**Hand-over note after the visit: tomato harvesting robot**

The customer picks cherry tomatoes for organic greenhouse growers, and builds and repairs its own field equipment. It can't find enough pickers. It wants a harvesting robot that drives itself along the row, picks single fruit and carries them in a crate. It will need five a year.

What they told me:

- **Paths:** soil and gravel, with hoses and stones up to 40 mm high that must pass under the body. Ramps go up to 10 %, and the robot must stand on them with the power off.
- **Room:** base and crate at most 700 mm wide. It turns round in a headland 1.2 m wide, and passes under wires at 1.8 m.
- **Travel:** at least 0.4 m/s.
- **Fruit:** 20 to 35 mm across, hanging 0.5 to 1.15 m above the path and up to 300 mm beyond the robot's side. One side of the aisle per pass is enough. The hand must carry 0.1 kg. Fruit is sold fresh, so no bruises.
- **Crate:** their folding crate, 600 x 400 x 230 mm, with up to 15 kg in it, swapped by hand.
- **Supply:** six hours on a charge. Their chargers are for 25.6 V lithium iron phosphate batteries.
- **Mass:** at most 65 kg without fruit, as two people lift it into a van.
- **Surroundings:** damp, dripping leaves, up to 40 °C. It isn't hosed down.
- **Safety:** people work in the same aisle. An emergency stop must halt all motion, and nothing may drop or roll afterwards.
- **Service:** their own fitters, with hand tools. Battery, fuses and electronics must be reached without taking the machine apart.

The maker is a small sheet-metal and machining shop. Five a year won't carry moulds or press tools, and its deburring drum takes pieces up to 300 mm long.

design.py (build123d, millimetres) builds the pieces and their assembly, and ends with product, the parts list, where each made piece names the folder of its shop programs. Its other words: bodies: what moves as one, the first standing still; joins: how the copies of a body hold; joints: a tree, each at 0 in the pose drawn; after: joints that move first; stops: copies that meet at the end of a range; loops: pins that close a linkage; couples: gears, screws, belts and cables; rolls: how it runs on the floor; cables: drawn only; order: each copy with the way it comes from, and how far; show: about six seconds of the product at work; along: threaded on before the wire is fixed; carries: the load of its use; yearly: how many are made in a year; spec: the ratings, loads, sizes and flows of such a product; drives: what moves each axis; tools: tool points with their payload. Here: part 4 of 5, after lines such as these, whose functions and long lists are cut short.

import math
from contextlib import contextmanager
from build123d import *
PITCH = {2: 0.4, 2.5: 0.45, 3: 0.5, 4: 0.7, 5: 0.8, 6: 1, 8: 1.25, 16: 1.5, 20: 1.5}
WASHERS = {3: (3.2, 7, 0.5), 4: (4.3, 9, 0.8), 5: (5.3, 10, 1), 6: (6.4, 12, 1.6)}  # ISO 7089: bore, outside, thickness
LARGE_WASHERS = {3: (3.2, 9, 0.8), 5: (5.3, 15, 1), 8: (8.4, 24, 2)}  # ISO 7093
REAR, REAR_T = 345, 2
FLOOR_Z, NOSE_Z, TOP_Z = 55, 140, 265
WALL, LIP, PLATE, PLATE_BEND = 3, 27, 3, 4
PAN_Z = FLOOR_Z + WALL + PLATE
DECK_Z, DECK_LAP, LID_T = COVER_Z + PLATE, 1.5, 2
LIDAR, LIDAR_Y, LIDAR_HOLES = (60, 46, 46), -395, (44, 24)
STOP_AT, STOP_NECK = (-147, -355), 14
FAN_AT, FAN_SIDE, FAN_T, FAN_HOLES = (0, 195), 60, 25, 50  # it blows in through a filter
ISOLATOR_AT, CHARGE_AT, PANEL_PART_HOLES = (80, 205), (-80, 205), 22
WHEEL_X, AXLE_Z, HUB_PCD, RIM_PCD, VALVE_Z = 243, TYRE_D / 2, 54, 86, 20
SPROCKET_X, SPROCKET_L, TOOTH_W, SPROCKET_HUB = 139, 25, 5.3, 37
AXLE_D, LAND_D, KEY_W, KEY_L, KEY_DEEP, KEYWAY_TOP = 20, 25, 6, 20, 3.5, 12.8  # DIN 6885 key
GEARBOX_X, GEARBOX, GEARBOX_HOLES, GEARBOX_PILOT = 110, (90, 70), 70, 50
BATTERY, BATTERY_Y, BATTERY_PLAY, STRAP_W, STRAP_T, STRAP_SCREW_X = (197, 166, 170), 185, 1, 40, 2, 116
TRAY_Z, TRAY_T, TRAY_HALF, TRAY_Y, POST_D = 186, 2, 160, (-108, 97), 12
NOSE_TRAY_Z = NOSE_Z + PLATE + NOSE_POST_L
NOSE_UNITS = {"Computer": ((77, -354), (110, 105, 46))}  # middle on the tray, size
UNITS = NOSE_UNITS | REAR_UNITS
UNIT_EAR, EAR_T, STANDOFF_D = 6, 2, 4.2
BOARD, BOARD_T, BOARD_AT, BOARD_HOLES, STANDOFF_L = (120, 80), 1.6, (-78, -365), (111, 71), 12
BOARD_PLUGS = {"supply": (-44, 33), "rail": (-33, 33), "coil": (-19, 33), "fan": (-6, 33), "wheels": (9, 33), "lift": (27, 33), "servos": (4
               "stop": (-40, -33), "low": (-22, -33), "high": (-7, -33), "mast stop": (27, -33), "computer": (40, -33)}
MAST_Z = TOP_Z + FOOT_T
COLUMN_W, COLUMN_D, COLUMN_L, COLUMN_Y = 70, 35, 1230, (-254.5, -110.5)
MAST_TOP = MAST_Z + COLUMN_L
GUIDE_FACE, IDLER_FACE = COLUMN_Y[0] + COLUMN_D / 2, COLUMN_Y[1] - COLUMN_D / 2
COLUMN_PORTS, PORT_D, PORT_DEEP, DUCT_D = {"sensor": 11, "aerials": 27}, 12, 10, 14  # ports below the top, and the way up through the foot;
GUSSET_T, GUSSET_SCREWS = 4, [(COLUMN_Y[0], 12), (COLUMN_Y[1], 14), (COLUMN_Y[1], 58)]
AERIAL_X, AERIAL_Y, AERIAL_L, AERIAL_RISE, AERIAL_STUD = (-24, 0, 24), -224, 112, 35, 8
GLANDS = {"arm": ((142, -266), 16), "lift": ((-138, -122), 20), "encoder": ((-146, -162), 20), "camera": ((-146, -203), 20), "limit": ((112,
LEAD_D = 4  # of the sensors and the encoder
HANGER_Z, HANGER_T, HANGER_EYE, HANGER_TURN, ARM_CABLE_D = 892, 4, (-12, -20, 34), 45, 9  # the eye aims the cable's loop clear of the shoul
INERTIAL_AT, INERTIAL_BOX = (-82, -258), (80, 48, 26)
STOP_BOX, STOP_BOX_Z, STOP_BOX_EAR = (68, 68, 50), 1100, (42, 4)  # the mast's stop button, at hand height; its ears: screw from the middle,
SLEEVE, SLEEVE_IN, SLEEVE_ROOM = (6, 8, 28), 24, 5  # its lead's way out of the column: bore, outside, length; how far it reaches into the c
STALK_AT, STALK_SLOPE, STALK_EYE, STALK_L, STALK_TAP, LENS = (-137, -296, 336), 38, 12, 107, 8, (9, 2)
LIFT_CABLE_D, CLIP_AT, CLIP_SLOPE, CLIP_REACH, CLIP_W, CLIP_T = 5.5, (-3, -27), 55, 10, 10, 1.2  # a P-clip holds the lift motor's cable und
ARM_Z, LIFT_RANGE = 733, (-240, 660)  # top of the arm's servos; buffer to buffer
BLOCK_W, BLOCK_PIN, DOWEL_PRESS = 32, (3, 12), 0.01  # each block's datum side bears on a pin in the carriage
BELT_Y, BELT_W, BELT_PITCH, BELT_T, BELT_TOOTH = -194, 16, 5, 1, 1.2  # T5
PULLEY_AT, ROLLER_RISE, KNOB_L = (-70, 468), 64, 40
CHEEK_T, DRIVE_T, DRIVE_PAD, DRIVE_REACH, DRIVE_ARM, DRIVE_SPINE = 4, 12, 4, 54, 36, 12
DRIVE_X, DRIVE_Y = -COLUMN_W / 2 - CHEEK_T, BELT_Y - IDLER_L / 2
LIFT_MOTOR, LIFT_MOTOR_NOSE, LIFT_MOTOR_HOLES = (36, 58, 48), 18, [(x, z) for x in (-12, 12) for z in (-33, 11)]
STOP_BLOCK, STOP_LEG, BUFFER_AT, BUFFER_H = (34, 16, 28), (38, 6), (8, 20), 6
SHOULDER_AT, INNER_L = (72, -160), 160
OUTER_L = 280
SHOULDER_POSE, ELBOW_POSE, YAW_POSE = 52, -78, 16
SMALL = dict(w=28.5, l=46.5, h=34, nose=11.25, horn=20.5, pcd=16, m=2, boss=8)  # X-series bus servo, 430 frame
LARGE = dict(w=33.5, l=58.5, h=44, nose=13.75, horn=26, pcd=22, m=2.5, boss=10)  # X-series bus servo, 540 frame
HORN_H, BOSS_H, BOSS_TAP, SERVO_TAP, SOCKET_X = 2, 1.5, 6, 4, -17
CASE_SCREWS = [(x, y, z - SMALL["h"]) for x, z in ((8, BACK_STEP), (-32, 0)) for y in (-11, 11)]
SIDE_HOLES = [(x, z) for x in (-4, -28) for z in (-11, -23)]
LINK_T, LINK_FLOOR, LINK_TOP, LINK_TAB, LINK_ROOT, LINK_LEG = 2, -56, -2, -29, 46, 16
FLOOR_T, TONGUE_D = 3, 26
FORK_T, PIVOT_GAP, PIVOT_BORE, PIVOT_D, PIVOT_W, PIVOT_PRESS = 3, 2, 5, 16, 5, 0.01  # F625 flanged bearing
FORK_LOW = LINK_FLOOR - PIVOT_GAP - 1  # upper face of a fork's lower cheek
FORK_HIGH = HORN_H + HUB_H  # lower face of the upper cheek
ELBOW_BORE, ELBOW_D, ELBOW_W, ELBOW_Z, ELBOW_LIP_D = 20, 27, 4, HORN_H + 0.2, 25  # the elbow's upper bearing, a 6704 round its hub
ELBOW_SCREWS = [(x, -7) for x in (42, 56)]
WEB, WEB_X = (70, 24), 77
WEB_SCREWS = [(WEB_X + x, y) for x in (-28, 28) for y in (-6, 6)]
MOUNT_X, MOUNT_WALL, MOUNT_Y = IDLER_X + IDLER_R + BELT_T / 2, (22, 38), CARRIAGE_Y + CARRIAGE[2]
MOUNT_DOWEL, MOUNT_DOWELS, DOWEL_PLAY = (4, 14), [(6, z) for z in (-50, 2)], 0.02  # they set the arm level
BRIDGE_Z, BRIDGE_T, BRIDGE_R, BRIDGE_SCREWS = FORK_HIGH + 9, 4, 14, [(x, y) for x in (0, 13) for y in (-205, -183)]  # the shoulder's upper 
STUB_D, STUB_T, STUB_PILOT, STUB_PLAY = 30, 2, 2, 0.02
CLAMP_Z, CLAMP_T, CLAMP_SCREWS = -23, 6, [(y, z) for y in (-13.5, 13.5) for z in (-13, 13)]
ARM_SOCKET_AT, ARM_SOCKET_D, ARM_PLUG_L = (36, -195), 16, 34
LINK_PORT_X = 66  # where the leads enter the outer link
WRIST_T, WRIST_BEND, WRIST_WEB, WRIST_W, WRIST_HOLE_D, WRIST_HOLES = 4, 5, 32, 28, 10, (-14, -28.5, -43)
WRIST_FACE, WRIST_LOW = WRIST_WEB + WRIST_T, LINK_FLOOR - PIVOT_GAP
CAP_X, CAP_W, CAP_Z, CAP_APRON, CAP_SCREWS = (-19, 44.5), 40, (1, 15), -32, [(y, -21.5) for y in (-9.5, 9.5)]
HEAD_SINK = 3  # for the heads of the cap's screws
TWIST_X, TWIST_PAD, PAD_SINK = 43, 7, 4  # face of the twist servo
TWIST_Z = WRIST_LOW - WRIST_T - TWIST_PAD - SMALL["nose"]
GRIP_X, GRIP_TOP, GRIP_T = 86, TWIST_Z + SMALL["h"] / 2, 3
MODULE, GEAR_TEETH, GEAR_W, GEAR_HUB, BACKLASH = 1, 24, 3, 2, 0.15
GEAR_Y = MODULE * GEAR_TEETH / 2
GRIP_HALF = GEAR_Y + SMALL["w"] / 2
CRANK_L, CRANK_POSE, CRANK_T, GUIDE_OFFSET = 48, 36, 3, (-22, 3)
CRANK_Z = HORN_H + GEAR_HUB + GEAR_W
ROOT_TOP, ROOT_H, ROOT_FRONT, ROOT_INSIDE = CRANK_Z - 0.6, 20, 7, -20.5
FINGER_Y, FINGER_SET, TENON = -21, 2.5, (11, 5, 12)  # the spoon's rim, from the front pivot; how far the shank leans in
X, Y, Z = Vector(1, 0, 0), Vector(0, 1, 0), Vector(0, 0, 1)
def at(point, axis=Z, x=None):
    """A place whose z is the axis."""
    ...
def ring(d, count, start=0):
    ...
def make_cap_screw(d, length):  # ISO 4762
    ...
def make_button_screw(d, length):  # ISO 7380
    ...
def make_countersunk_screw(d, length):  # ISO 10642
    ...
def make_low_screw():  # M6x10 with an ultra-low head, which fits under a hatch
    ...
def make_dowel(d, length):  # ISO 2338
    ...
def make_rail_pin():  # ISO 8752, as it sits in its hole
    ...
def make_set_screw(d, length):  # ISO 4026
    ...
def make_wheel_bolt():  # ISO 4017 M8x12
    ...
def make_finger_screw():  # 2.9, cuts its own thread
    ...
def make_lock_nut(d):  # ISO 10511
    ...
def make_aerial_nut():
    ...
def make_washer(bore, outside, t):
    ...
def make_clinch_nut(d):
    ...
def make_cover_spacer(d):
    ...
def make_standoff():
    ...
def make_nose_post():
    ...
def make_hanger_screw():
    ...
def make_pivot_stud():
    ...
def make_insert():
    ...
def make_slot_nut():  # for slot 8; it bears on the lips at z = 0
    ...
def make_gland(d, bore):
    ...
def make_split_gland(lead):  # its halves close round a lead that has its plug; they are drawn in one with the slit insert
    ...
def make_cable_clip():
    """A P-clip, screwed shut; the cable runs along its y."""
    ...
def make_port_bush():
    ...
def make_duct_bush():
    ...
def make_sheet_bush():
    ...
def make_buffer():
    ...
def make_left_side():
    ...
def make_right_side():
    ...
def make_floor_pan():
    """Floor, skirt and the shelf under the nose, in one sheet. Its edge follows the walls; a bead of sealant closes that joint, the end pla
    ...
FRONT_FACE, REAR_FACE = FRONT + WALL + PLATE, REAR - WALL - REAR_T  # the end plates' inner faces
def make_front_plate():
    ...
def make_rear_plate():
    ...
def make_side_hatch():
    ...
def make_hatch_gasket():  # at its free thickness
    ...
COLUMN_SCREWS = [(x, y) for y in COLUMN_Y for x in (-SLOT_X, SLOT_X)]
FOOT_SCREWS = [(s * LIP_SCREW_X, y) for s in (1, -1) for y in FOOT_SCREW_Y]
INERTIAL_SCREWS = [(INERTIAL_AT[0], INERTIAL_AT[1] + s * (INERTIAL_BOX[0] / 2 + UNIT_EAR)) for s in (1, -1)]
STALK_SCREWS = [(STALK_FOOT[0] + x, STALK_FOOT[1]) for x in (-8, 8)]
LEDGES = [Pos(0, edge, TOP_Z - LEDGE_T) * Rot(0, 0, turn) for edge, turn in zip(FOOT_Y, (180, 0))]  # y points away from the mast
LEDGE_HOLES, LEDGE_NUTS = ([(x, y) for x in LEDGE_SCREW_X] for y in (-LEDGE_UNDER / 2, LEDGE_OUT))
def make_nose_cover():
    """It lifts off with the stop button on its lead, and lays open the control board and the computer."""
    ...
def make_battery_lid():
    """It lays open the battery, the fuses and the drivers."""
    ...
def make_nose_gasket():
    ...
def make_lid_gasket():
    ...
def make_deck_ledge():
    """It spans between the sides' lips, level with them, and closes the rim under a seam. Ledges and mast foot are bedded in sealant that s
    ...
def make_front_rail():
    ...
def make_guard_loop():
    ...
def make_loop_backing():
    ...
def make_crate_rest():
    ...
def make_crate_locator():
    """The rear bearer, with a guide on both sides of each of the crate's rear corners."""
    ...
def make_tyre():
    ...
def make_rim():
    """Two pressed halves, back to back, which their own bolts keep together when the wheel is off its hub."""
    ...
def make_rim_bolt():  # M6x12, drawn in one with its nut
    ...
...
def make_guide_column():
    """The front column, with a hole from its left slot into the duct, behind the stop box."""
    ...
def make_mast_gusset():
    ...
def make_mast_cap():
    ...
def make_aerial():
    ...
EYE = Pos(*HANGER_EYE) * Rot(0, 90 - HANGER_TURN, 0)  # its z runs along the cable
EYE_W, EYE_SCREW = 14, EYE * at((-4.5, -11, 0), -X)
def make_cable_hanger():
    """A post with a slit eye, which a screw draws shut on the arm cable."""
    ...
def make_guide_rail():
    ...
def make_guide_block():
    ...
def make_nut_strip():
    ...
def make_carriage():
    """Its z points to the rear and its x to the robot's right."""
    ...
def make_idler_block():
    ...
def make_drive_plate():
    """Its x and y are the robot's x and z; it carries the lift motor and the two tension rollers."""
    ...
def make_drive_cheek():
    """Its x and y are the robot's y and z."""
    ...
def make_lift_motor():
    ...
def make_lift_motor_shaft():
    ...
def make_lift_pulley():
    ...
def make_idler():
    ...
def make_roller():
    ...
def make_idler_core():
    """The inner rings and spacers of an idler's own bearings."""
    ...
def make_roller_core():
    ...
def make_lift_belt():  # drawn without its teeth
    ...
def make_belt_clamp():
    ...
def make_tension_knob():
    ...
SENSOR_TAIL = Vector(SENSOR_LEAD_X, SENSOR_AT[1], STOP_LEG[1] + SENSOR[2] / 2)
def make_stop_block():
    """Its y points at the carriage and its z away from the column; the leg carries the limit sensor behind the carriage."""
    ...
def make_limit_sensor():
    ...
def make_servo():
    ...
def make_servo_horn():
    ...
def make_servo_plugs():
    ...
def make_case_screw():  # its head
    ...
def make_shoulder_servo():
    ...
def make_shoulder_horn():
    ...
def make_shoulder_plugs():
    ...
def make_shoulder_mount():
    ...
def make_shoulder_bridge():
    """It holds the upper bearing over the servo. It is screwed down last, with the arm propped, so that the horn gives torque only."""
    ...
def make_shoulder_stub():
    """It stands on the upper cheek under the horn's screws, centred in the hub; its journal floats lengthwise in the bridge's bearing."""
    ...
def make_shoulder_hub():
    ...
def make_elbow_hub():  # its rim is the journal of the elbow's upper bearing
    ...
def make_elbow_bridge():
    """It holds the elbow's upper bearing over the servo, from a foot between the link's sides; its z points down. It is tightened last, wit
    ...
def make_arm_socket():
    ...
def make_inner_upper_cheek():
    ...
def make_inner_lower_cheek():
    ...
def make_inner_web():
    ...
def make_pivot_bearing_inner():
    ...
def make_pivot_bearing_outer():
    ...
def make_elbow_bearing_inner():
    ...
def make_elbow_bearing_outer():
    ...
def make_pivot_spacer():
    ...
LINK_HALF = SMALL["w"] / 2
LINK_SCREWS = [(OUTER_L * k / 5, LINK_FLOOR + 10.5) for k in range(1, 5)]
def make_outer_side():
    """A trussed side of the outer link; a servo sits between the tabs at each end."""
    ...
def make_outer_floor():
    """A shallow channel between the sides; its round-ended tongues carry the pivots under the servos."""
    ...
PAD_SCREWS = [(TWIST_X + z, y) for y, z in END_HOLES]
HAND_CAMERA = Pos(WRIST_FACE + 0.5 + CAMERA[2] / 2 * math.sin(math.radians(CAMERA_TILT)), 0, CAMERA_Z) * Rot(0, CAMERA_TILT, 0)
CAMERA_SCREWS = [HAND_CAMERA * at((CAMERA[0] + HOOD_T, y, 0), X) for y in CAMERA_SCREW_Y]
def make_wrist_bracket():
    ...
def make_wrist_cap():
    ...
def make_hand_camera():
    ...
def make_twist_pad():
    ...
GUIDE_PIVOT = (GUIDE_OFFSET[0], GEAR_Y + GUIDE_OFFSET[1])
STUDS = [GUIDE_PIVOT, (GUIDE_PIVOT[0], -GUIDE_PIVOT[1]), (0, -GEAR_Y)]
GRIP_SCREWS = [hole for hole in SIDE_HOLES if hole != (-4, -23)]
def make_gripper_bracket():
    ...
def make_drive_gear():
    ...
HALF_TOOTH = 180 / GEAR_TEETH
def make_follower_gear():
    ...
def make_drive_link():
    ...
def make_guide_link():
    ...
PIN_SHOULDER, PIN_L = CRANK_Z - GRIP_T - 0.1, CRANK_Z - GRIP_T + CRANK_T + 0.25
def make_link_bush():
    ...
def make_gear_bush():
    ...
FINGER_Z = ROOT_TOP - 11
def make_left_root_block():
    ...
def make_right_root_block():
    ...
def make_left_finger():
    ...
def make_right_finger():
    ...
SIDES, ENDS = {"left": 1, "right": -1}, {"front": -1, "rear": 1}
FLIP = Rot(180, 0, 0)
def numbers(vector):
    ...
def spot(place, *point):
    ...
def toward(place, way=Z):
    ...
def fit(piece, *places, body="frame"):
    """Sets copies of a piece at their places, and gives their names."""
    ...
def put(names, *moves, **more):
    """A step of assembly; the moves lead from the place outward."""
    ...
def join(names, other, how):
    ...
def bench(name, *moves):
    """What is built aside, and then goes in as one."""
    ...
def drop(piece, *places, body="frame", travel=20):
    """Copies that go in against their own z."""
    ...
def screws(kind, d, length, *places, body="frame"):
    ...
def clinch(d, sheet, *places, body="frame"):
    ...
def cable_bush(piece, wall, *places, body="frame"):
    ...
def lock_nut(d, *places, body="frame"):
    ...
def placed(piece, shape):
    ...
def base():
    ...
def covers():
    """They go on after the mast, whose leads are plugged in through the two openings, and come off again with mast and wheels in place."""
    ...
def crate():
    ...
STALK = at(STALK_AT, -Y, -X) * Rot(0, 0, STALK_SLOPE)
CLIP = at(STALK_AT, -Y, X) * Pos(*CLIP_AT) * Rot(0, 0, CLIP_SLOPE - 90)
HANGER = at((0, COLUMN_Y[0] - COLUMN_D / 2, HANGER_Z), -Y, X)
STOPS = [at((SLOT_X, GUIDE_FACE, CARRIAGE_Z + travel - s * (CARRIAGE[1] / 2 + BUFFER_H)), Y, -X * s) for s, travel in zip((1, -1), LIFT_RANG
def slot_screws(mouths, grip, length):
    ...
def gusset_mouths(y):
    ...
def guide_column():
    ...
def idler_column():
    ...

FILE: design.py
def mast():
    with bench("mast", Z * 40):
        foot = put(fit("Mast foot", Pos(0, 0, TOP_Z)))
        for word, ledge in zip(ENDS, LEDGES):
            with bench(f"{word} ledge", -Z * 10):
                clinch(4, put(fit("Deck ledge", ledge)), *[ledge * Pos(*p) * FLIP for p in LEDGE_NUTS])
        screws("Button", 3, 6, *LEDGE_SCREWS)
        cable_bush("Duct bush", foot, at((0, COLUMN_Y[0], TOP_Z), -Z))
        with bench("guide column", Z * 30):
            guide_column()
        with bench("idler column", Y * 120):
            idler_column()
        screws("Cap", 8, 25, *[at((*p, TOP_Z), -Z) for p in COLUMN_SCREWS])
        for s in (1, -1):
            put(fit("Mast gusset", at((s * (COLUMN_W + GUSSET_T) / 2, 0, MAST_Z), X, Y)), X * s * 30)
        slot_screws(gusset_mouths(COLUMN_Y[0]) + gusset_mouths(COLUMN_Y[1]), GUSSET_T, 12)
        drop("Mast cap", Pos(0, 0, MAST_TOP))
        screws("Button", 8, 20, *[Pos(*p, MAST_TOP + PLATE) for p in COLUMN_SCREWS])
        for x in AERIAL_X[::-1]:
            drop("Aerial", Pos(x, AERIAL_Y, MAST_TOP + PLATE))
        drop("Aerial nut", *[at((x, AERIAL_Y, MAST_TOP), -Z) for x in AERIAL_X], travel=10)
        put(fit("Lift belt", at((0, BELT_Y, 0), -Y, X)), in_place="threaded")  # the endless belt is slipped sideways over its wheels with the rollers set back
        clamp = at((MOUNT_X - BELT_T, BELT_Y, ARM_Z + CLAMP_Z), -X, Y)
        put(fit("Belt clamp", clamp, body="carriage"), -X * 5, Y * 30, -X * 70)
        screws("Cap", 3, 12, *[clamp * Pos(*p, CLAMP_T) for p in CLAMP_SCREWS], body="carriage")
        for name, (place, _) in GLANDS.items():
            drop({"arm": "Gland M16", "lift": "Motor gland"}.get(name, "Split gland"), Pos(*place, MAST_Z))
    screws("Button", 6, 16, *[Pos(*p, MAST_Z) for p in FOOT_SCREWS])
    drop("Inertial sensor", Pos(*INERTIAL_AT, MAST_Z) * Rot(0, 0, 90))
    drop("Button screw M4x8", *[Pos(*p, MAST_Z + EAR_T) for p in INERTIAL_SCREWS], travel=2 * INERTIAL_BOX[2])
    with bench("camera bracket", Z * 20):
        clinch(4, put(fit("Camera bracket", Pos(*STALK_AT[:2], MAST_Z))), CLIP * Pos(0, 0, -PLATE) * FLIP)
    screws("Button", 4, 8, *[Pos(*p, MAST_Z + PLATE) for p in STALK_SCREWS])
    put(fit("Marker camera", STALK) + fit("Marker lens", STALK * Pos(0, 0, STALK_EYE)), -Y * 20)
    screws("Button", 5, 10, STALK * Pos(0, 0, -PLATE) * FLIP)
    drop("Cable clip", CLIP)
    screws("Button", 4, 8, CLIP * Pos(0, 0, 2 * CLIP_T))


# ---------------------------------------------------------------- arm
INNER = Pos(*SHOULDER_AT, ARM_Z) * Rot(0, 0, SHOULDER_POSE)
OUTER = INNER * Pos(INNER_L, 0, 0) * Rot(0, 0, ELBOW_POSE)
WRIST = OUTER * Pos(OUTER_L, 0, 0) * Rot(0, 0, YAW_POSE)
TWIST = WRIST * at((TWIST_X, 0, TWIST_Z), X, Z)
HAND = WRIST * Pos(GRIP_X, 0, GRIP_TOP)
CRANKS = {s: HAND * Pos(0, s * GEAR_Y, 0) * Rot(0, 0, s * CRANK_POSE) for s in (1, -1)}
GUIDES = {s: HAND * Pos(GUIDE_PIVOT[0], s * GUIDE_PIVOT[1], 0) * Rot(0, 0, s * CRANK_POSE) for s in (1, -1)}
ROOTS = {s: CRANKS[s] * Pos(CRANK_L, 0, 0) * Rot(0, 0, -s * CRANK_POSE) for s in (1, -1)}


def servo_unit(case, horn, body, moves):
    heads = fit("Case screw", *[case * Pos(*p) * FLIP for p in CASE_SCREWS], body=body)
    return fit("Servo", case, body=body) + fit("Servo plugs", case, body=body) + fit("Servo horn", horn, body=moves) + heads


def horn_screws(s, length, face, body, count=8):
    screws("Cap", s["m"], length, *[face * Pos(*p) for p in ring(s["pcd"], count)], body=body)


def pressed_bearing(place, plate, plate_body, pin_body):
    put(join(fit("Pivot bearing outer", place, body=plate_body), plate, "press") + fit("Pivot bearing inner", place, body=pin_body), toward(place) * 12)


def pivot_bearing(pivot, cheek, fork_body, pin_body, flange_up):
    top = LINK_FLOOR - PIVOT_GAP
    pressed_bearing(pivot * (Pos(0, 0, top - PIVOT_W) if flange_up else Pos(0, 0, top) * FLIP), cheek, fork_body, pin_body)


def pivot_pin(pivot, body, length, nut_from=None):
    put(fit("Pivot spacer", pivot * Pos(0, 0, LINK_FLOOR - PIVOT_GAP), body=body), toward(pivot, Y) * 40)
    if nut_from:
        for piece, z in (("Large washer M5", 0), ("Lock nut M5", LARGE_WASHERS[5][2])):
            put(fit(piece, pivot * Pos(0, 0, LINK_FLOOR + FLOOR_T + z), body=body), toward(pivot, nut_from) * 40)
    screws("Cap", 5, length, pivot * Pos(0, 0, LINK_FLOOR - PIVOT_GAP - PIVOT_W) * FLIP, body=body)


def links():
    elbow = INNER * Pos(INNER_L, 0, 0)
    with bench("lower fork", -Z * 10, toward(INNER, X) * 200):
        cheek = put(fit("Inner lower cheek", INNER * Pos(0, 0, FORK_LOW - FORK_T), body="inner link"))
        pivot_bearing(INNER, cheek, "inner link", "carriage", False)
        pivot_bearing(elbow, cheek, "inner link", "outer link", True)
        put(fit("Inner web", INNER * at((WEB_X, 0, (FORK_HIGH + FORK_LOW) / 2), -Y, X), body="inner link"), Z * 20)
        screws("Button", 4, 12, *[INNER * Pos(*p, FORK_LOW - FORK_T) * FLIP for p in WEB_SCREWS], body="inner link")
    pivot_pin(Pos(*SHOULDER_AT, ARM_Z) * Rot(0, 0, -90), "carriage", 16)
    with bench("outer link", Z * 80):
        floor = put(fit("Outer floor", OUTER, body="outer link"))
        clinch(3, floor, *[OUTER * at((x, s * (LINK_HALF - FLOOR_T), z), -Y * s) for x, z in LINK_SCREWS for s in (1, -1)], body="outer link")
        cable_bush("Sheet bush", floor, OUTER * Pos(LINK_PORT_X, 0, LINK_FLOOR) * FLIP, body="outer link")
        for s in (1, -1):
            put(fit("Outer side", OUTER * at((0, s * (LINK_HALF + LINK_T / 2), 0), -Y, X), body="outer link"), toward(OUTER, Y) * s * 20)
            screws("Button", 3, 8, *[OUTER * at((x, s * (LINK_HALF + LINK_T), z), Y * s) for x, z in LINK_SCREWS], body="outer link")
        for case, horn, moves in ((OUTER * Rot(0, 0, 180), elbow, "inner link"), (OUTER * Pos(OUTER_L, 0, 0), WRIST, "wrist")):
            put(servo_unit(case, horn, "outer link", moves), Z * 50)
            screws("Cap", 2.5, 5, *[case * at((x, s * (LINK_HALF + LINK_T), z), Y * s) for s in (1, -1) for x, z in SIDE_HOLES], body="outer link")
    pivot_pin(OUTER, "outer link", 20, Y)
    drop("Shoulder hub", INNER * Pos(0, 0, HORN_H), body="inner link")
    drop("Elbow hub", elbow * Pos(0, 0, HORN_H), body="inner link")
    with bench("elbow bridge", Z * 30):
        bridge, seat = put(fit("Elbow bridge", OUTER * FLIP, body="outer link")), OUTER * Pos(0, 0, ELBOW_Z)
        put(join(fit("Elbow bearing outer", seat, body="outer link"), bridge, "press") + fit("Elbow bearing inner", seat, body="inner link"), -Z * 25)
    drop("Inner upper cheek", INNER * Pos(0, 0, FORK_HIGH), body="inner link")
    screws("Button", 4, 12, *[INNER * Pos(*p, FORK_HIGH + FORK_T) for p in WEB_SCREWS], body="inner link")
    drop("Shoulder stub", INNER * Pos(0, 0, FORK_HIGH + FORK_T), body="inner link")
    horn_screws(LARGE, 14, INNER * Pos(0, 0, FORK_HIGH + FORK_T + STUB_T), "inner link")
    horn_screws(SMALL, 12, elbow * Pos(0, 0, FORK_HIGH + FORK_T), "inner link")
    screws("Button", 3, 8, *[OUTER * at((x, s * (LINK_HALF + LINK_T), z), Y * s) for x, z in ELBOW_SCREWS for s in (1, -1)], body="outer link")
    with bench("bridge", Z * 20):
        bridge = put(fit("Shoulder bridge", Pos(0, 0, ARM_Z + BRIDGE_Z), body="carriage"))
        pressed_bearing(Pos(*SHOULDER_AT, ARM_Z + BRIDGE_Z), bridge, "carriage", "inner link")
    screws("Cap", 4, 12, *[Pos(*p, ARM_Z + BRIDGE_Z + BRIDGE_T) for p in BRIDGE_SCREWS], body="carriage")


def wrist():
    under = WRIST_LOW - WRIST_T
    with bench("wrist", Z * (BOSS_H + 0.1), toward(WRIST, X) * 70):
        put(servo_unit(TWIST, TWIST, "wrist", "hand"))
        drop("Twist pad", WRIST * Pos(0, 0, under - TWIST_PAD), body="wrist")
        screws("Cap", 2.5, 6, *[WRIST * Pos(*p, under - PAD_SINK) for p in PAD_SCREWS[::2]], body="wrist")
        bracket = drop("Wrist bracket", WRIST, body="wrist")
        screws("Cap", 2.5, 14, *[WRIST * Pos(*p, WRIST_LOW) for p in PAD_SCREWS[1::2]], body="wrist")
        pivot_bearing(WRIST, bracket, "wrist", "outer link", False)
    pivot_pin(OUTER * Pos(OUTER_L, 0, 0), "outer link", 20, Y)
    horn_screws(SMALL, 6, WRIST * Pos(0, 0, HORN_H + WRIST_T), "wrist")
    with bench("cap", Z * 50):
        put(fit("Wrist cap", WRIST, body="wrist"))
        put(fit("Hand camera", WRIST * HAND_CAMERA, body="wrist"), toward(WRIST * HAND_CAMERA, -X) * 14, -Z * 40)
        screws("Cap", 2, 6, *[WRIST * screw for screw in CAMERA_SCREWS], body="wrist")
    screws("Cap", 2.5, 8, *[WRIST * at((CAP_X[1] - HEAD_SINK, y, z), X) for y, z in CAP_SCREWS], body="wrist")


def gripper():
    ahead, link_z, top = toward(HAND, X), CRANK_Z + CRANK_T / 2, GRIP_T + PIN_L
    case = HAND * Pos(0, GEAR_Y, 0)
    with bench("gripper bracket", ahead * 30):
        bracket = put(fit("Gripper bracket", HAND, body="hand"))
        join(put(fit("Pivot stud", *[HAND * Pos(*p) for p in STUDS], body="hand"), -Z * 20), bracket, "press")
    horn_screws(SMALL, 6, TWIST * Pos(0, 0, HORN_H + GRIP_T), "hand")
    put(servo_unit(case, CRANKS[1], "hand", "left crank"), ahead * 70)
    screws("Cap", 2.5, 6, *[HAND * at((x, GRIP_HALF + GRIP_T, z), Y) for x, z in GRIP_SCREWS], body="hand")
    drop("Gear bush", CRANKS[-1] * Pos(0, 0, GRIP_T), body="hand")
    drop("Link bush", *[guide * Pos(0, 0, GRIP_T) for guide in GUIDES.values()], body="hand")
    drop("Drive gear", CRANKS[1] * Pos(0, 0, HORN_H + GEAR_HUB), body="left crank")
    drop("Follower gear", CRANKS[-1] * Pos(0, 0, HORN_H + GEAR_HUB) * Rot(0, 0, HALF_TOOTH), body="right crank")
    for name, s in SIDES.items():
        lie, body = Pos(0, 0, link_z) * Rot(90 - 90 * s, 0, 0), f"{name} finger"
        put(fit("Drive link", CRANKS[s] * lie, body=f"{name} crank"), Z * 20)
        horn_screws(SMALL, 10 if s > 0 else 6, CRANKS[s] * Pos(0, 0, CRANK_Z + CRANK_T), f"{name} crank", 8 if s > 0 else 4)
        put(fit("Guide link", GUIDES[s] * lie, body=f"{name} guide"), Z * 20)
        pins = [ROOTS[s], ROOTS[s] * Pos(GUIDE_OFFSET[0], s * GUIDE_OFFSET[1], 0)]
        with bench(body, -Z * 50):
            root = put(fit(f"{name.title()} root block", ROOTS[s], body=body))
            join(drop("Insert", *[pin * Pos(0, 0, GRIP_T) for pin in pins], body=body), root, "press")  # they are melted in
            drop("Link bush", *[pin * Pos(0, 0, GRIP_T) for pin in pins], body=body)
            put(fit(f"{name.title()} finger", ROOTS[s] * Pos(ROOT_FRONT, s * FINGER_Y, FINGER_Z), body=body), ahead * 20)
            drop("Finger screw", ROOTS[s] * at((ROOT_FRONT - TENON[0] / 2, s * ROOT_INSIDE, FINGER_Z), -Y * s), body=body)
        drop("Large washer M3", *[pin * Pos(0, 0, top) for pin in pins], body=body)
        screws("Button", 3, 12, *[pin * Pos(0, 0, top + LARGE_WASHERS[3][2]) for pin in pins], body=body)
    hub = CRANKS[1] * Pos(0, 0, CRANK_Z + CRANK_T)
    drop("Large washer M3", hub, body="left crank")
    screws("Cap", 2.5, 12, hub * Pos(0, 0, LARGE_WASHERS[3][2]), body="left crank")
    for p in STUDS:
        lock_nut(3, HAND * Pos(*p, top), body="hand")


for stage in (base, mast, covers, links, wrist, gripper, crate):
    stage()


# ================================================================ wiring
CABLES = []
GREY_LEAD, BLACK_LEAD, RED_LEAD = "#3c3d42 rubber", "black rubber", "#b3261e rubber"


def cable(d, *points, finish=BLACK_LEAD):
    """A cable through points on the frame, or (body, point), with its corners rounded. (body, point, direction) lies on a free loop; None lets it find its own."""
    points = [(p[0], Vector(p[1]), *p[2:]) if isinstance(p[0], str) else ("frame", Vector(p)) for p in (tuple(p) for p in points)]
    through = []
    for before, (body, p, *way), after in zip([None] + points, points, points[1:] + [None]):
        come, go = (p - before[1] if before else after[1] - p).normalized(), (after[1] - p if after else p - before[1]).normalized()
        back = 3.1 * d * math.tan(math.radians(come.get_angle(go)) / 2)
        ends = [(p, Vector(way[0] or come + go))] if way else [(p, go)] if back < 0.1 else [(p - come * back, come), (p + go * back, go)]
        through += [[body, numbers(q), numbers(w.normalized())] for q, w in ends]
    CABLES.append({"d": d, "finish": finish, "through": through})


def loop(*points, body="frame"):
    return [(body, p, None) for p in points]


def port(unit, column, row):
    """A socket on top of a unit."""
    (x, y), (length, width, high) = UNITS[unit]
    return Vector(x + 12 * (column - (int(length / 12) - 2) / 2), y + row * max(width - 16, 12) / 2, (NOSE_TRAY_Z + PLATE if unit in NOSE_UNITS else TRAY_Z + TRAY_T) + high - 1)


def plug(name):
    return Vector(*BOARD_AT, NOSE_TRAY_Z + STANDOFF_L + BOARD_T) + Vector(BOARD_PLUGS[name])


def level(point, z):
    return Vector(point[0], point[1], z) if isinstance(point, tuple) else Vector(point.X, point.Y, z)


def jumper(d, start, end, z, finish=BLACK_LEAD):
    cable(d, start, level(start, z), level(end, z), end, finish=finish)


def through_gland(d, start, z, gland, *outside, finish=BLACK_LEAD):
    """From a socket that lies open when its cover is off, under the mast foot, and up through a gland."""
    mouth = GLANDS[gland][0]
    cable(d, start, level(start, z), level(mouth, z), ("frame", level(mouth, MAST_Z + 26), Z), *outside, finish=finish)


def power_wiring():
    plus, minus = (Vector(x, BATTERY_Y + y, PAN_Z + BATTERY[2] + 10) for x, y in BATTERY_POLES)
    behind, switch, socket = REAR - 66, Vector(-ISOLATOR_AT[0], REAR_FACE - 36, ISOLATOR_AT[1]), Vector(-CHARGE_AT[0], REAR_FACE - 24, CHARGE_AT[1])
    fuse_in, fuse_out, feed, driver_minus = port("Fuse holder", 0, 1), port("Fuse holder", 3, 1), port("Contactor", 0, 1), port("Wheel driver", 7, 1)
    cable(6, plus - Y * 11, plus - Y * 40, level(fuse_in, plus.Z), fuse_in, finish=RED_LEAD)
    cable(6, fuse_out, level(fuse_out, 253), (fuse_out.X, behind, 253), (fuse_out.X, behind, 214), (switch.X + 8, behind, 214), switch + Vector(8, 0, 9), finish=RED_LEAD)
    cable(6, switch + Vector(-8, 0, -10), (switch.X - 8, behind, 195), (feed.X, behind, 195), (feed.X, behind, 250), level(feed, 250), feed, finish=RED_LEAD)
    cable(6, minus - Y * 11, minus - Y * 40, level(driver_minus, minus.Z), driver_minus)
    jumper(6, port("Contactor", 1, 1), port("Wheel driver", 0, 1), 248, RED_LEAD)
    charge = port("Fuse block", 1, -1)
    cable(3, socket + X * 4, (socket.X + 4, behind + 16, socket.Z), (socket.X + 4, behind + 16, 250), level(charge, 250), charge, finish=RED_LEAD)
    cable(3, socket - X * 4, (socket.X - 4, behind + 16, socket.Z), (socket.X - 4, behind + 16, minus.Z), minus + Y * 50, minus + Y * 11)
    for column, (source, z) in enumerate(((port("Wheel driver", 1, 1), 235), (port("Fuse holder", 3, -1), 249), (port("Contactor", 0, -1), 256), (port("Wheel driver", 4, 1), 259))):
        jumper(4, source, port("Fuse block", column, 1), z, RED_LEAD)
    for d, column, positive, z in ((3, 0, port("Lift driver", 3, 1), 229), (2.5, 2, plug("supply") - X * 2, 248), (3, 3, port("Servo converter", 3, 1), 259)):
        jumper(d, port("Fuse block", column, -1), positive, z, RED_LEAD)
    jumper(3, port("Wheel driver", 2, 1), port("Lift driver", 0, -1), 254)
    jumper(2.5, port("Wheel driver", 2, -1), plug("supply") + X * 2, 262)
    jumper(3, port("Wheel driver", 6, 1), port("Servo converter", 1, 1), 241)
    jumper(6, port("Servo converter", 0, 1), port("Servo fuses", 2, 1), 238)
    jumper(3, plug("rail"), port("Lift driver", 2, -1), 234, RED_LEAD)
    for side, column, z in ((1, 7, 256), (-1, 5, 245)):  # over the tray's edge and down between the motors
        start, way = port("Wheel driver", column, -1), (side * 14, -150)
        cable(7, start, level(start, z), level(way, z), level(way, AXLE_Z), (side * (GEARBOX_X - GEARBOX[1] + 1), way[1], AXLE_Z))


def signal_wiring():
    jumper(4, plug("coil"), port("Contactor", 1, -1), 243)
    jumper(4, plug("wheels"), port("Wheel driver", 4, -1), 257)
    jumper(4, plug("lift"), port("Lift driver", 1, 1), 240)
    jumper(3, plug("servos"), port("Servo converter", 3, -1), 258)
    jumper(4, plug("computer"), port("Computer", 4, -1), 260)
    usb, socket = Vector(BOARD_AT[0] + BOARD[0] / 2, BOARD_AT[1], NOSE_TRAY_Z + STANDOFF_L + BOARD_T + 6), port("Computer", 4, 1)
    cable(3, usb, usb + X * 32, level(usb + X * 32, 252), level(socket, 252), socket)
    jumper(4, port("Computer", 7, 1), port("Router", 4, -1), 253)
    jumper(3, port("Computer", 3, 1), port("Servo converter", 4, -1), 249)
    fan = Vector(-20, REAR_FACE - FAN_T / 2, FAN_AT[1] + FAN_SIDE / 2)
    cable(3, plug("fan"), level(plug("fan"), 245), (-30, 100, 245), level(fan, 245), fan)
    contacts = Vector(STOP_AT[0] + 9.85, STOP_AT[1] - 10, DECK_Z - 32)  # the lead has a service loop, so that the cover stands beside the tub while it is plugged in
    cable(4.5, plug("stop"), ("frame", level(plug("stop"), 200), Z), *loop((-104, -407, 221), (-66, -408, 221)), ("frame", (-33, -408, 217), X), ("frame", (-14, -408, 235), Z), ("frame", (-33, -408, 254), -X),
          *loop((-68, -400, 252), (-100, -374, 244)), ("frame", contacts + X * 12, -X), contacts)
    jumper(4, Vector(0, LIDAR_Y, NOSE_Z), port("Computer", 0, -1), 254)

def mast_wiring():
    duct, ports = Vector(0, COLUMN_Y[0]), {name: MAST_TOP - down for name, down in COLUMN_PORTS.items()}
    rise = duct + Vector(-3.6, -0.6)
    cable(3.5, plug("mast stop"), level(plug("mast stop"), 207), level(rise, 207), level(rise, STOP_BOX_Z), (-COLUMN_W / 2 - SLEEVE_ROOM, rise.Y, STOP_BOX_Z))  # its cores are screwed on in the box
    for x, column, z in zip(AERIAL_X, (0, 1, 3), (227, 245, 244)):
        start, low, high, over = port("Router", column, -1), duct + Vector(x / 11, 2.4), duct + Vector(x / 11, 2.4), ports["aerials"]
        cable(2, start, level(start, z), level(low, z), level(high, over), (low.X, AERIAL_Y - 6 * bool(x), over), *[(x, AERIAL_Y, over)] * bool(x), (x, AERIAL_Y, MAST_TOP + PLATE - AERIAL_STUD))
    low, high = (spot(stop, *SENSOR_TAIL) for stop in STOPS)
    cable(3, plug("high"), level(plug("high"), 213), level(duct - Y * 2, 213), level(duct - Y * 2, ports["sensor"]), ("frame", (0, GUIDE_FACE - 1, ports["sensor"]), Y),
          *loop((8, GUIDE_FACE + 16, ports["sensor"] - 3), (11, GUIDE_FACE + 21, ports["aerials"] - 3)), ("frame", high + Z * 4, -Z), high)
    through_gland(LEAD_D, plug("low"), 233, "limit", *loop((132, -148, 322), (175, -142, 300), (225, -134, 258), (280, -126, 265), (302, -116, 297), (286, -100, 328), (235, -86, 338), (150, -100, 332), (120, -180, 340), (98, -206, 382), (50, -222, 390)),
                  ("frame", low - Z * (STOP_BLOCK[1] + SENSOR_TAIL.Y), Z), low)
    motor, clip = Vector(PULLEY_AT[0], DRIVE_Y - DRIVE_PAD, PULLEY_AT[1]), CLIP * Pos(CLIP_REACH, 0, CLIP_T + LIFT_CABLE_D / 2)
    through_gland(LIFT_CABLE_D, port("Lift driver", 1, -1), 238, "lift", *loop((-160, -126, 329), (-203, -135, 310), (-258, -176, 266), (-300, -196, 204), (-302, -205, 150), (-302, -258, 133), (-298, -350, 171), (-256, -378, 218), (-204, -354, 274), (-162, -322, 282)),
                  *[("frame", spot(clip, 0, s * CLIP_W / 2, 0), toward(clip, Y)) for s in (-1, 1)], *loop((-104, -296, 356), (-80, -292, 436)), ("frame", motor - Y * (LIFT_MOTOR[2] + 2), Y))
    through_gland(LEAD_D, port("Lift driver", 0, 1), 229, "encoder", *loop((-172, -162, 332), (-164, -178, 370), (-135, -208, 399), (-112, -236, 428)), ("frame", motor + Vector(-LIFT_MOTOR[0] / 2, -36, -24), X))
    through_gland(LEAD_D, port("Computer", 7, -1), 252, "inertial", *loop((94, -298, 320), (82, -326, 296), (54, -350, 276), (10, -355, 273), (-20, -340, 276), (-52, -322, 285)),
                  ("frame", Vector(*INERTIAL_AT, MAST_Z) + Vector(14, -INERTIAL_BOX[0] / 2, 14), Y))
    through_gland(LEAD_D, port("Computer", 2, 1), 252, "camera", *loop((-162, -205, 320), (-205, -222, 296), (-238, -243, 290), (-247, -272, 274), (-238, -293, 262)), ("frame", spot(STALK, STALK_L, 0, STALK_EYE / 2), toward(STALK, -X)))
    start, gland, eye, socket = port("Servo fuses", 2, -1), GLANDS["arm"][0], HANGER * EYE, Vector(*ARM_SOCKET_AT, ARM_Z + LINK_FLOOR - ARM_PLUG_L)
    cable(ARM_CABLE_D, start, level(start, 247), (152, -25, 247), (152, -120, 247), (gland[0], -190, 232), level(gland, 232), ("frame", level(gland, MAST_Z + 30), Z),
          *loop((126, -306, 366), (70, -368, 440), (10, -360, 570), (-46, -314, 680), (-66, -290, 780), (-48, -283, 850)), *[("frame", spot(eye, 0, 0, s * EYE_W / 2), toward(eye)) for s in (-1, 1)],
          *loop((30, -346, 845), (66, -376, 755)), *loop((84, -378, 620), (88, -345, 490), (76, -275, 435), (50, -215, 490), (37, -196, 590), body="carriage"), ("carriage", socket, Z), finish=GREY_LEAD)


def arm_wiring():
    def on(body, frame, *points):
        return [(body, spot(frame, *p)) for p in points]

    def free(body, frame, *points):
        return loop(*[spot(frame, *p) for p in points], body=body)

    shoulder, socket = Pos(*SHOULDER_AT, ARM_Z), Vector(*ARM_SOCKET_AT, ARM_Z + LINK_FLOOR + 15)
    sx, sy = (a - b for a, b in zip(ARM_SOCKET_AT, SHOULDER_AT))
    large, side, under, far = LARGE["w"] / 2, LINK_HALF - 2, -SMALL["h"], OUTER_L + SOCKET_X
    plug_z, twist_plug = 3.5 - LARGE["h"], TWIST_Z + SOCKET_X
    cable(2.5, ("carriage", socket + Y * 4.5, Z), *free("carriage", shoulder, (sx + 8, sy + 2, -31), (SOCKET_X - 2, sy + 5, -35)), ("carriage", spot(shoulder, SOCKET_X, -large, plug_z), Y))

    def to_the_outer_link(k, z):
        """Over the shoulder's axis, through the window of the inner web, under the elbow's axis and up into the outer link."""
        y, rank, mouth = 3 * k, Vector(2.2 * k, 0, 2.2 * k), spot(OUTER, LINK_PORT_X, 3 * k, LINK_FLOOR - 3)
        return [("carriage", socket + Vector(-y, 0), Z), *free("carriage", shoulder, (sx + 1 - y, sy - 1 + y / 3, 2), (-23 - y, y - 22, 31), (0, y, 36)),
                *free("inner link", INNER, (26, y - 9, 29), *[Vector(p) + rank for p in ((50, -25, 1), (68, -17, -25), (84, 8, -33), (104, 23, -52), (128, 12, -76))], (INNER_L, y, -82)),
                *free("outer link", OUTER, (44, y, -77)), ("outer link", mouth, Z), *on("outer link", OUTER, (LINK_PORT_X, y, z))]

    cable(2.5, *to_the_outer_link(1, -44), *on("outer link", OUTER, (-SOCKET_X, side, -44), (-SOCKET_X, side, under)))
    cable(2.5, *to_the_outer_link(0, -47), *on("outer link", OUTER, (OUTER_L - 50, 3, -47), (far, -side, -45), (far, -side, under)))
    cable(2.5, *to_the_outer_link(-1, -39), *on("outer link", OUTER, (OUTER_L - 30, 0, -39)), *free("outer link", OUTER, (OUTER_L - 8, -1, -38.5)), *free("wrist", WRIST, (12, 0, -38.5), (23, 0, -26)),
          ("wrist", spot(WRIST * HAND_CAMERA, 0, 0, -3), toward(WRIST, X)))
    cable(2.5, ("outer link", spot(OUTER, far, side, under), -Z), *free("outer link", OUTER, (far + 1, 18, -47), (far + 5, 34, -58)), *free("wrist", WRIST, (0, 44, -76), (9, 33, -93)),
          ("wrist", spot(WRIST, TWIST_X + under + 3.5, LINK_HALF, twist_plug), toward(WRIST, -Y)))
    cable(2.5, ("wrist", spot(WRIST, TWIST_X + under + 3.5, -LINK_HALF, twist_plug), toward(WRIST, -Y)), *free("wrist", WRIST, (14, -32, -90), (22, -43, -70), (42, -46, -68)), *free("hand", HAND, (-29, -42, -29), (-19, -22, -41)),
          ("hand", spot(HAND, SOCKET_X, GEAR_Y - LINK_HALF, under + 3.5), toward(HAND, Y)))


for stage in (power_wiring, signal_wiring, mast_wiring, arm_wiring):
    stage()


if __name__ == "__main__":
    assembly = Compound(children=[
        *placed("Floor pan", make_floor_pan()),  # Floor pan
        *placed("Clinch nut M5", make_clinch_nut(5)),  # Clinch nut M5
        *placed("Guard loop", make_guard_loop()),  # Guard loop
        *placed("Loop backing", make_loop_backing()),  # Loop backing
        *placed("Cap screw M6x20", make_cap_screw(6, 20)),  # Cap screw M6x20
        *placed("Sheet bush", make_sheet_bush()),  # Sheet bush
        *placed("Lidar", make_lidar()),  # Lidar
        *placed("Cap screw M3x8", make_cap_screw(3, 8)),  # Cap screw M3x8
        *placed("Tray post", make_tray_post()),  # Tray post
        *placed("Nose post", make_nose_post()),  # Nose post
        *placed("Button screw M5x10", make_button_screw(5, 10)),  # Button screw M5x10
        *placed("Motor bracket", make_motor_bracket()),  # Motor bracket
        *placed("Gearmotor", make_gearmotor()),  # Gearmotor
        *placed("Gearmotor shaft", make_gearmotor_shaft()),  # Gearmotor shaft
        *placed("Cap screw M6x16", make_cap_screw(6, 16)),  # Cap screw M6x16
        *placed("Sprocket", make_sprocket()),  # Sprocket
        *placed("Set screw M6x6", make_set_screw(6, 6)),  # Set screw M6x6
        *placed("Double sprocket", make_double_sprocket()),  # Double sprocket
        *placed("Drive tie", make_drive_tie()),  # Drive tie
        *placed("Outboard plate", make_outboard_plate()),  # Outboard plate
        *placed("Outboard bearing outer", make_outboard_bearing_outer()),  # Outboard bearing outer
        *placed("Outboard bearing inner", make_outboard_bearing_inner()),  # Outboard bearing inner
        *placed("Button screw M6x20", make_button_screw(6, 20)),  # Button screw M6x20
        *placed("Low screw", make_low_screw()),  # Low screw
        *placed("Button screw M6x10", make_button_screw(6, 10)),  # Button screw M6x10
        *placed("Left side", make_left_side()),  # Left side
        *placed("Clinch nut M6", make_clinch_nut(6)),  # Clinch nut M6
        *placed("Clinch nut M4", make_clinch_nut(4)),  # Clinch nut M4
        *placed("Bearing housing", make_bearing_housing()),  # Bearing housing
        *placed("Axle bearing outer", make_axle_bearing_outer()),  # Axle bearing outer
        *placed("Axle bearing inner", make_axle_bearing_inner()),  # Axle bearing inner
        *placed("Bearing spacer", make_bearing_spacer()),  # Bearing spacer
        *placed("Axle seal", make_axle_seal()),  # Axle seal
        *placed("Clamp ring", make_clamp_ring()),  # Clamp ring
        *placed("Washer M6", make_washer(*WASHERS[6])),  # Washer M6
        *placed("Axle", make_axle()),  # Axle
        *placed("Sprocket spacer", make_sprocket_spacer()),  # Sprocket spacer
        *placed("Axle key", make_axle_key()),  # Axle key
        *placed("Large washer M8", make_washer(*LARGE_WASHERS[8])),  # Large washer M8
        *placed("Cap screw M8x16", make_cap_screw(8, 16)),  # Cap screw M8x16
        *placed("Chain", make_chain()),  # Chain
        *placed("Right side", make_right_side()),  # Right side
        *placed("Front plate", make_front_plate()),  # Front plate
        *placed("Button screw M4x10", make_button_screw(4, 10)),  # Button screw M4x10
        *placed("Rear plate", make_rear_plate()),  # Rear plate
        *placed("Fan", make_fan()),  # Fan
        *placed("Filter mat", make_filter_mat()),  # Filter mat
        *placed("Filter frame", make_filter_frame()),  # Filter frame
        *placed("Button screw M4x40", make_button_screw(4, 40)),  # Button screw M4x40
        *placed("Washer M4", make_washer(*WASHERS[4])),  # Washer M4
        *placed("Lock nut M4", make_lock_nut(4)),  # Lock nut M4
        *placed("Isolator", make_isolator()),  # Isolator
        *placed("Button screw M4x8", make_button_screw(4, 8)),  # Button screw M4x8
        *placed("Charge socket", make_charge_socket()),  # Charge socket
        *placed("Rim bolt", make_rim_bolt()),  # Rim bolt
        *placed("Tyre", make_tyre()),  # Tyre
        *placed("Rim", make_rim()),  # Rim
        *placed("Valve", make_valve()),  # Valve
        *placed("Wheel bolt", make_wheel_bolt()),  # Wheel bolt
        *placed("Battery stop", make_battery_stop()),  # Battery stop
        *placed("Battery", make_battery()),  # Battery
        *placed("Battery strap", make_battery_strap()),  # Battery strap
        *placed("Battery pad", make_battery_pad()),  # Battery pad
        *placed("Electronics tray", make_electronics_tray()),  # Electronics tray
        *placed("Wheel driver", make_wheel_driver()),  # Wheel driver
        *placed("Servo converter", make_servo_converter()),  # Servo converter
        *placed("Lift driver", make_lift_driver()),  # Lift driver
        *placed("Router", make_router()),  # Router
        *placed("Servo fuses", make_servo_fuses()),  # Servo fuses
        *placed("Contactor", make_contactor()),  # Contactor
        *placed("Fuse holder", make_fuse_holder()),  # Fuse holder
        *placed("Fuse block", make_fuse_block()),  # Fuse block
        *placed("Nose tray", make_nose_tray()),  # Nose tray
        *placed("Standoff", make_standoff()),  # Standoff
        *placed("Computer", make_computer()),  # Computer
        *placed("Control board", make_control_board()),  # Control board
        *placed("Mast foot", make_mast_foot()),  # Mast foot
        *placed("Deck ledge", make_deck_ledge()),  # Deck ledge
        *placed("Button screw M3x6", make_button_screw(3, 6)),  # Button screw M3x6
        *placed("Duct bush", make_duct_bush()),  # Duct bush
        *placed("Guide column", make_guide_column()),  # Guide column
        *placed("Column", make_column()),  # Column
        *placed("Port bush", make_port_bush()),  # Port bush
        *placed("Slot nut", make_slot_nut()),  # Slot nut
        *placed("Nut strip", make_nut_strip()),  # Nut strip
        *placed("Guide block", make_guide_block()),  # Guide block
        *placed("Guide rail", make_guide_rail()),  # Guide rail
        *placed("Cap screw M3x12", make_cap_screw(3, 12)),  # Cap screw M3x12
        *placed("Rail pin", make_rail_pin()),  # Rail pin
        *placed("Carriage", make_carriage()),  # Carriage
        *placed("Dowel 3x12", make_dowel(*BLOCK_PIN)),  # Dowel 3x12
        *placed("Dowel 4x14", make_dowel(*MOUNT_DOWEL)),  # Dowel 4x14
        *placed("Stop block", make_stop_block()),  # Stop block
        *placed("Limit sensor", make_limit_sensor()),  # Limit sensor
        *placed("Cap screw M3x10", make_cap_screw(3, 10)),  # Cap screw M3x10
        *placed("Buffer", make_buffer()),  # Buffer
        *placed("Cap screw M5x35", make_cap_screw(5, 35)),  # Cap screw M5x35
        *placed("Shoulder mount", make_shoulder_mount()),  # Shoulder mount
        *placed("Arm socket", make_arm_socket()),  # Arm socket
        *placed("Shoulder servo", make_shoulder_servo()),  # Shoulder servo
        *placed("Shoulder plugs", make_shoulder_plugs()),  # Shoulder plugs
        *placed("Shoulder horn", make_shoulder_horn()),  # Shoulder horn
        *placed("Cap screw M2.5x8", make_cap_screw(2.5, 8)),  # Cap screw M2.5x8
        *placed("Cap screw M4x45", make_cap_screw(4, 45)),  # Cap screw M4x45
        *placed("Drive plate", make_drive_plate()),  # Drive plate
        *placed("Drive cheek", make_drive_cheek()),  # Drive cheek
        *placed("Countersunk screw M4x12", make_countersunk_screw(4, 12)),  # Countersunk screw M4x12
        *placed("Lift motor", make_lift_motor()),  # Lift motor
        *placed("Lift motor shaft", make_lift_motor_shaft()),  # Lift motor shaft
        *placed("Countersunk screw M3x8", make_countersunk_screw(3, 8)),  # Countersunk screw M3x8
        *placed("Lift pulley", make_lift_pulley()),  # Lift pulley
        *placed("Set screw M5x8", make_set_screw(5, 8)),  # Set screw M5x8
        *placed("Roller", make_roller()),  # Roller
        *placed("Roller core", make_roller_core()),  # Roller core
        *placed("Cap screw M5x45", make_cap_screw(5, 45)),  # Cap screw M5x45
        *placed("Washer M5", make_washer(*WASHERS[5])),  # Washer M5
        *placed("Lock nut M5", make_lock_nut(5)),  # Lock nut M5
        *placed("Tension knob", make_tension_knob()),  # Tension knob
        *placed("Cap screw M5x12", make_cap_screw(5, 12)),  # Cap screw M5x12
        *placed("Cable hanger", make_cable_hanger()),  # Cable hanger
        *placed("Hanger screw", make_hanger_screw()),  # Hanger screw
        *placed("Lead sleeve", make_lead_sleeve()),  # Lead sleeve
        *placed("Stop box", make_stop_box()),  # Stop box
        *placed("Stop box head", make_stop_box_head()),  # Stop box head
        *placed("Lower idler block", make_idler_block()),  # Lower idler block
        *placed("Upper idler block", make_idler_block()),  # Upper idler block
        *placed("Cap screw M5x20", make_cap_screw(5, 20)),  # Cap screw M5x20
        *placed("Idler", make_idler()),  # Idler
        *placed("Idler core", make_idler_core()),  # Idler core
        *placed("Cap screw M8x25", make_cap_screw(8, 25)),  # Cap screw M8x25
        *placed("Mast gusset", make_mast_gusset()),  # Mast gusset
        *placed("Mast cap", make_mast_cap()),  # Mast cap
        *placed("Button screw M8x20", make_button_screw(8, 20)),  # Button screw M8x20
        *placed("Aerial", make_aerial()),  # Aerial
        *placed("Aerial nut", make_aerial_nut()),  # Aerial nut
        *placed("Lift belt", make_lift_belt()),  # Lift belt
        *placed("Belt clamp", make_belt_clamp()),  # Belt clamp
        *placed("Gland M16", make_gland(16, 10)),  # Gland M16
        *placed("Motor gland", make_split_gland(LIFT_CABLE_D)),  # Motor gland
        *placed("Split gland", make_split_gland(LEAD_D)),  # Split gland
        *placed("Button screw M6x16", make_button_screw(6, 16)),  # Button screw M6x16
        *placed("Inertial sensor", make_inertial_sensor()),  # Inertial sensor
        *placed("Camera bracket", make_camera_bracket()),  # Camera bracket
        *placed("Marker camera", make_marker_camera()),  # Marker camera
        *placed("Marker lens", make_marker_lens()),  # Marker lens
        *placed("Cable clip", make_cable_clip()),  # Cable clip
        *placed("Nose cover", make_nose_cover()),  # Nose cover
        *placed("Nose gasket", make_nose_gasket()),  # Nose gasket
        *placed("Cover spacer M6", make_cover_spacer(6)),  # Cover spacer M6
        *placed("Cover spacer M4", make_cover_spacer(4)),  # Cover spacer M4
        *placed("Front rail", make_front_rail()),  # Front rail
        *placed("Stop body", make_stop_body()),  # Stop body
        *placed("Stop head", make_stop_head()),  # Stop head
        *placed("Stop nut", make_stop_nut()),  # Stop nut
        *placed("Stop contacts", make_stop_contacts()),  # Stop contacts
        *placed("Battery lid", make_battery_lid()),  # Battery lid
        *placed("Lid gasket", make_lid_gasket()),  # Lid gasket
        *placed("Crate rest", make_crate_rest()),  # Crate rest
        *placed("Crate locator", make_crate_locator()),  # Crate locator
        *placed("Button screw M6x12", make_button_screw(6, 12)),  # Button screw M6x12
        *placed("Side hatch", make_side_hatch()),  # Side hatch
        *placed("Hatch gasket", make_hatch_gasket()),  # Hatch gasket
        *placed("Inner lower cheek", make_inner_lower_cheek()),  # Inner lower cheek
        *placed("Pivot bearing outer", make_pivot_bearing_outer()),  # Pivot bearing outer
        *placed("Pivot bearing inner", make_pivot_bearing_inner()),  # Pivot bearing inner
        *placed("Inner web", make_inner_web()),  # Inner web
        *placed("Button screw M4x12", make_button_screw(4, 12)),  # Button screw M4x12
        *placed("Pivot spacer", make_pivot_spacer()),  # Pivot spacer
        *placed("Cap screw M5x16", make_cap_screw(5, 16)),  # Cap screw M5x16
        *placed("Outer floor", make_outer_floor()),  # Outer floor
        *placed("Clinch nut M3", make_clinch_nut(3)),  # Clinch nut M3
        *placed("Outer side", make_outer_side()),  # Outer side
        *placed("Button screw M3x8", make_button_screw(3, 8)),  # Button screw M3x8
        *placed("Case screw", make_case_screw()),  # Case screw
        *placed("Servo", make_servo()),  # Servo
        *placed("Servo plugs", make_servo_plugs()),  # Servo plugs
        *placed("Servo horn", make_servo_horn()),  # Servo horn
        *placed("Cap screw M2.5x5", make_cap_screw(2.5, 5)),  # Cap screw M2.5x5
        *placed("Large washer M5", make_washer(*LARGE_WASHERS[5])),  # Large washer M5
        *placed("Shoulder hub", make_shoulder_hub()),  # Shoulder hub
        *placed("Elbow hub", make_elbow_hub()),  # Elbow hub
        *placed("Elbow bridge", make_elbow_bridge()),  # Elbow bridge
        *placed("Elbow bearing outer", make_elbow_bearing_outer()),  # Elbow bearing outer
        *placed("Elbow bearing inner", make_elbow_bearing_inner()),  # Elbow bearing inner
        *placed("Inner upper cheek", make_inner_upper_cheek()),  # Inner upper cheek
        *placed("Shoulder stub", make_shoulder_stub()),  # Shoulder stub
        *placed("Cap screw M2x12", make_cap_screw(2, 12)),  # Cap screw M2x12
        *placed("Shoulder bridge", make_shoulder_bridge()),  # Shoulder bridge
        *placed("Cap screw M4x12", make_cap_screw(4, 12)),  # Cap screw M4x12
        *placed("Twist pad", make_twist_pad()),  # Twist pad
        *placed("Cap screw M2.5x6", make_cap_screw(2.5, 6)),  # Cap screw M2.5x6
        *placed("Wrist bracket", make_wrist_bracket()),  # Wrist bracket
        *placed("Cap screw M2.5x14", make_cap_screw(2.5, 14)),  # Cap screw M2.5x14
        *placed("Cap screw M2x6", make_cap_screw(2, 6)),  # Cap screw M2x6
        *placed("Wrist cap", make_wrist_cap()),  # Wrist cap
        *placed("Hand camera", make_hand_camera()),  # Hand camera
        *placed("Gripper bracket", make_gripper_bracket()),  # Gripper bracket
        *placed("Pivot stud", make_pivot_stud()),  # Pivot stud
        *placed("Gear bush", make_gear_bush()),  # Gear bush
        *placed("Link bush", make_link_bush()),  # Link bush
        *placed("Drive gear", make_drive_gear()),  # Drive gear
        *placed("Follower gear", make_follower_gear()),  # Follower gear
        *placed("Drive link", make_drive_link()),  # Drive link
        *placed("Cap screw M2x10", make_cap_screw(2, 10)),  # Cap screw M2x10
        *placed("Guide link", make_guide_link()),  # Guide link
        *placed("Left root block", make_left_root_block()),  # Left root block
        *placed("Insert", make_insert()),  # Insert
        *placed("Left finger", make_left_finger()),  # Left finger
        *placed("Finger screw", make_finger_screw()),  # Finger screw
        *placed("Large washer M3", make_washer(*LARGE_WASHERS[3])),  # Large washer M3
        *placed("Button screw M3x12", make_button_screw(3, 12)),  # Button screw M3x12
        *placed("Right root block", make_right_root_block()),  # Right root block
        *placed("Right finger", make_right_finger()),  # Right finger
        *placed("Cap screw M2.5x12", make_cap_screw(2.5, 12)),  # Cap screw M2.5x12
        *placed("Washer M3", make_washer(*WASHERS[3])),  # Washer M3
        *placed("Lock nut M3", make_lock_nut(3)),  # Lock nut M3
        *placed("Crate base", make_crate_base()),  # Crate base
        *placed("Crate side", make_crate_side()),  # Crate side
        *placed("Crate end", make_crate_end()),  # Crate end
    ])


def made(material, finish, folder=None):
    return {"folder": folder, "material": material, "finish": finish}


def bought(name, material, finish, grams, threads=()):
    return {"bought": name, "material": material, "finish": finish, "grams": grams, **({"threads": list(threads)} if threads else {})}


def tapped(d, depth, holes):
    return [{"male": False, "d": d, "pitch": PITCH[d], "from": numbers(p), "to": numbers(Vector(p) - way * depth)} for p, way in holes]


def threaded(d, pitch, low, high, male=True):
    return [{"male": male, "d": d, "pitch": pitch, "from": [0, 0, high], "to": [0, 0, low]}]


def hinge(name, on, moves, place, limits=None, pose=0):
    return {"name": name, "type": "hinge", "on": on, "moves": moves, "at": numbers(place.position), "axis": numbers(toward(place)), **({"range": [v - pose for v in limits]} if limits else {})}


SHEET, BAR, STEEL = "aluminium 5052-H32", "aluminium 6061-T6", "mild steel S235"
CREAM, DARK, BLACK, ANODISED, BRIGHT = "#e6dcc3 paint", "#34373c paint", "#17181b paint", "#17181b anodised", "aluminium"
BLACK_PLASTIC, CRATE_GREY = "#17181b plastic", "#4a4d4e plastic"
WHEEL, FOLDING_CRATE = "pneumatic wheel 260 x 85 on a two-part 5 inch rim", "folding crate 600 x 400 x 230"
GEARMOTOR = "brushless motor 24 V 200 W with right-angle gearbox 50:1, encoder, spring brake"
LIFT_SERVO = "servo gearmotor 24 V 15 W, gearbox 150:1, 2 N m, encoder, holding brake"
SERVO, SHOULDER_SERVO = "bus servo XM430-W350, 12 V 2.3 A, 353:1, absolute encoder", "bus servo XM540-W270, 12 V 4.4 A, 272:1, absolute encoder"
GUIDE, STOP = "miniature profile rail 15 with two blocks", "emergency stop button 22 mm, twist release, two NC contacts, 24 V 3 A"
MAST_STOP = f"{STOP}, in a sealed box with two ears"
FILTER, MARKER_CAMERA = "fan filter 60 x 60 with a washable mat", "sealed marker camera with a tail and coupling, USB 5 V 1 W"
PIVOT_BEARING, ELBOW_BEARING = "flanged ball bearing F625 2RS, 5 x 16 x 5", "thin-section ball bearing 6704 2RS, 20 x 27 x 4"
PANEL_THREADS = tapped(4, 9, [((0, s * PANEL_PART_HOLES, 0), Z) for s in (1, -1)])
SPROCKET_THREADS = tapped(6, SPROCKET_HUB / 2 - KEYWAY_TOP, [((SPROCKET_HUB / 2, 0, SET_SCREW_Z), X)])
PIECES = {
    **dict.fromkeys(("Left side", "Right side"), made(SHEET, CREAM)),
    **dict.fromkeys(("Floor pan", "Front plate", "Rear plate", "Side hatch", "Nose cover", "Battery lid", "Crate rest", "Crate locator"), made(SHEET, DARK)),
    **dict.fromkeys(("Nose gasket", "Lid gasket", "Hatch gasket"), made("foam", "black rubber")),  # self-adhesive closed-cell EPDM sheet
    **dict.fromkeys(("Deck ledge", "Mast gusset", "Outer side", "Outer floor", "Inner upper cheek", "Inner lower cheek", "Shoulder bridge", "Wrist bracket"), made(SHEET, ANODISED)),
    **dict.fromkeys(("Motor bracket", "Battery strap", "Battery stop", "Electronics tray", "Nose tray", "Drive cheek", "Mast cap", "Camera bracket", "Gripper bracket"), made(SHEET, BRIGHT)),
    **dict.fromkeys(("Drive link", "Guide link"), made("aluminium 7075-T6", BRIGHT)),
    **dict.fromkeys(("Front rail", "Mast foot", "Shoulder mount", "Shoulder hub", "Elbow bridge", "Inner web", "Stop block", "Twist pad"), made(BAR, ANODISED)),
    **dict.fromkeys(("Bearing housing", "Clamp ring", "Loop backing", "Drive tie", "Outboard plate", "Tray post", "Carriage", "Drive plate"), made(BAR, BRIGHT)),
    **dict.fromkeys(("Bearing spacer", "Sprocket spacer"), made(STEEL, "steel")),
    **dict.fromkeys(("Pivot spacer", "Link bush", "Gear bush"), made("brass C360", "brass")),
    **dict.fromkeys(("Drive gear", "Follower gear"), made("brass C360", "nickel")),
    **dict.fromkeys(("Cable hanger", "Wrist cap", "Left finger", "Right finger"), made("PETG", BLACK_PLASTIC)),
    **dict.fromkeys(("Left root block", "Right root block"), made("PETG", "white plastic")),
    "Upper idler block": made(BAR, BRIGHT, "idler_block"),
    "Lower idler block": made(BAR, ANODISED, "idler_block"),
    "Nut strip": made("aluminium 6063-T6", BRIGHT),  # sawn from the profile system's stock slot bar
    **dict.fromkeys(("Column", "Guide column"), made("aluminium 6063-T6", ANODISED)),  # sawn from a stock T-slot profile, whose section is drawn plainer
    "Guard loop": made("stainless steel 304", "stainless steel"),
    **dict.fromkeys(("Shoulder stub", "Elbow hub"), made("stainless steel 303", "stainless steel")),
    "Axle": made("steel C45", "zinc steel"),
    "Control board": made("FR4", "green plastic"),
    "Tyre": bought(WHEEL, "rubber", "#5b534b rubber", 1000),  # with its inner tube, which is not drawn
    "Rim": bought(WHEEL, "aluminium", "#f1f0ea paint", 280),
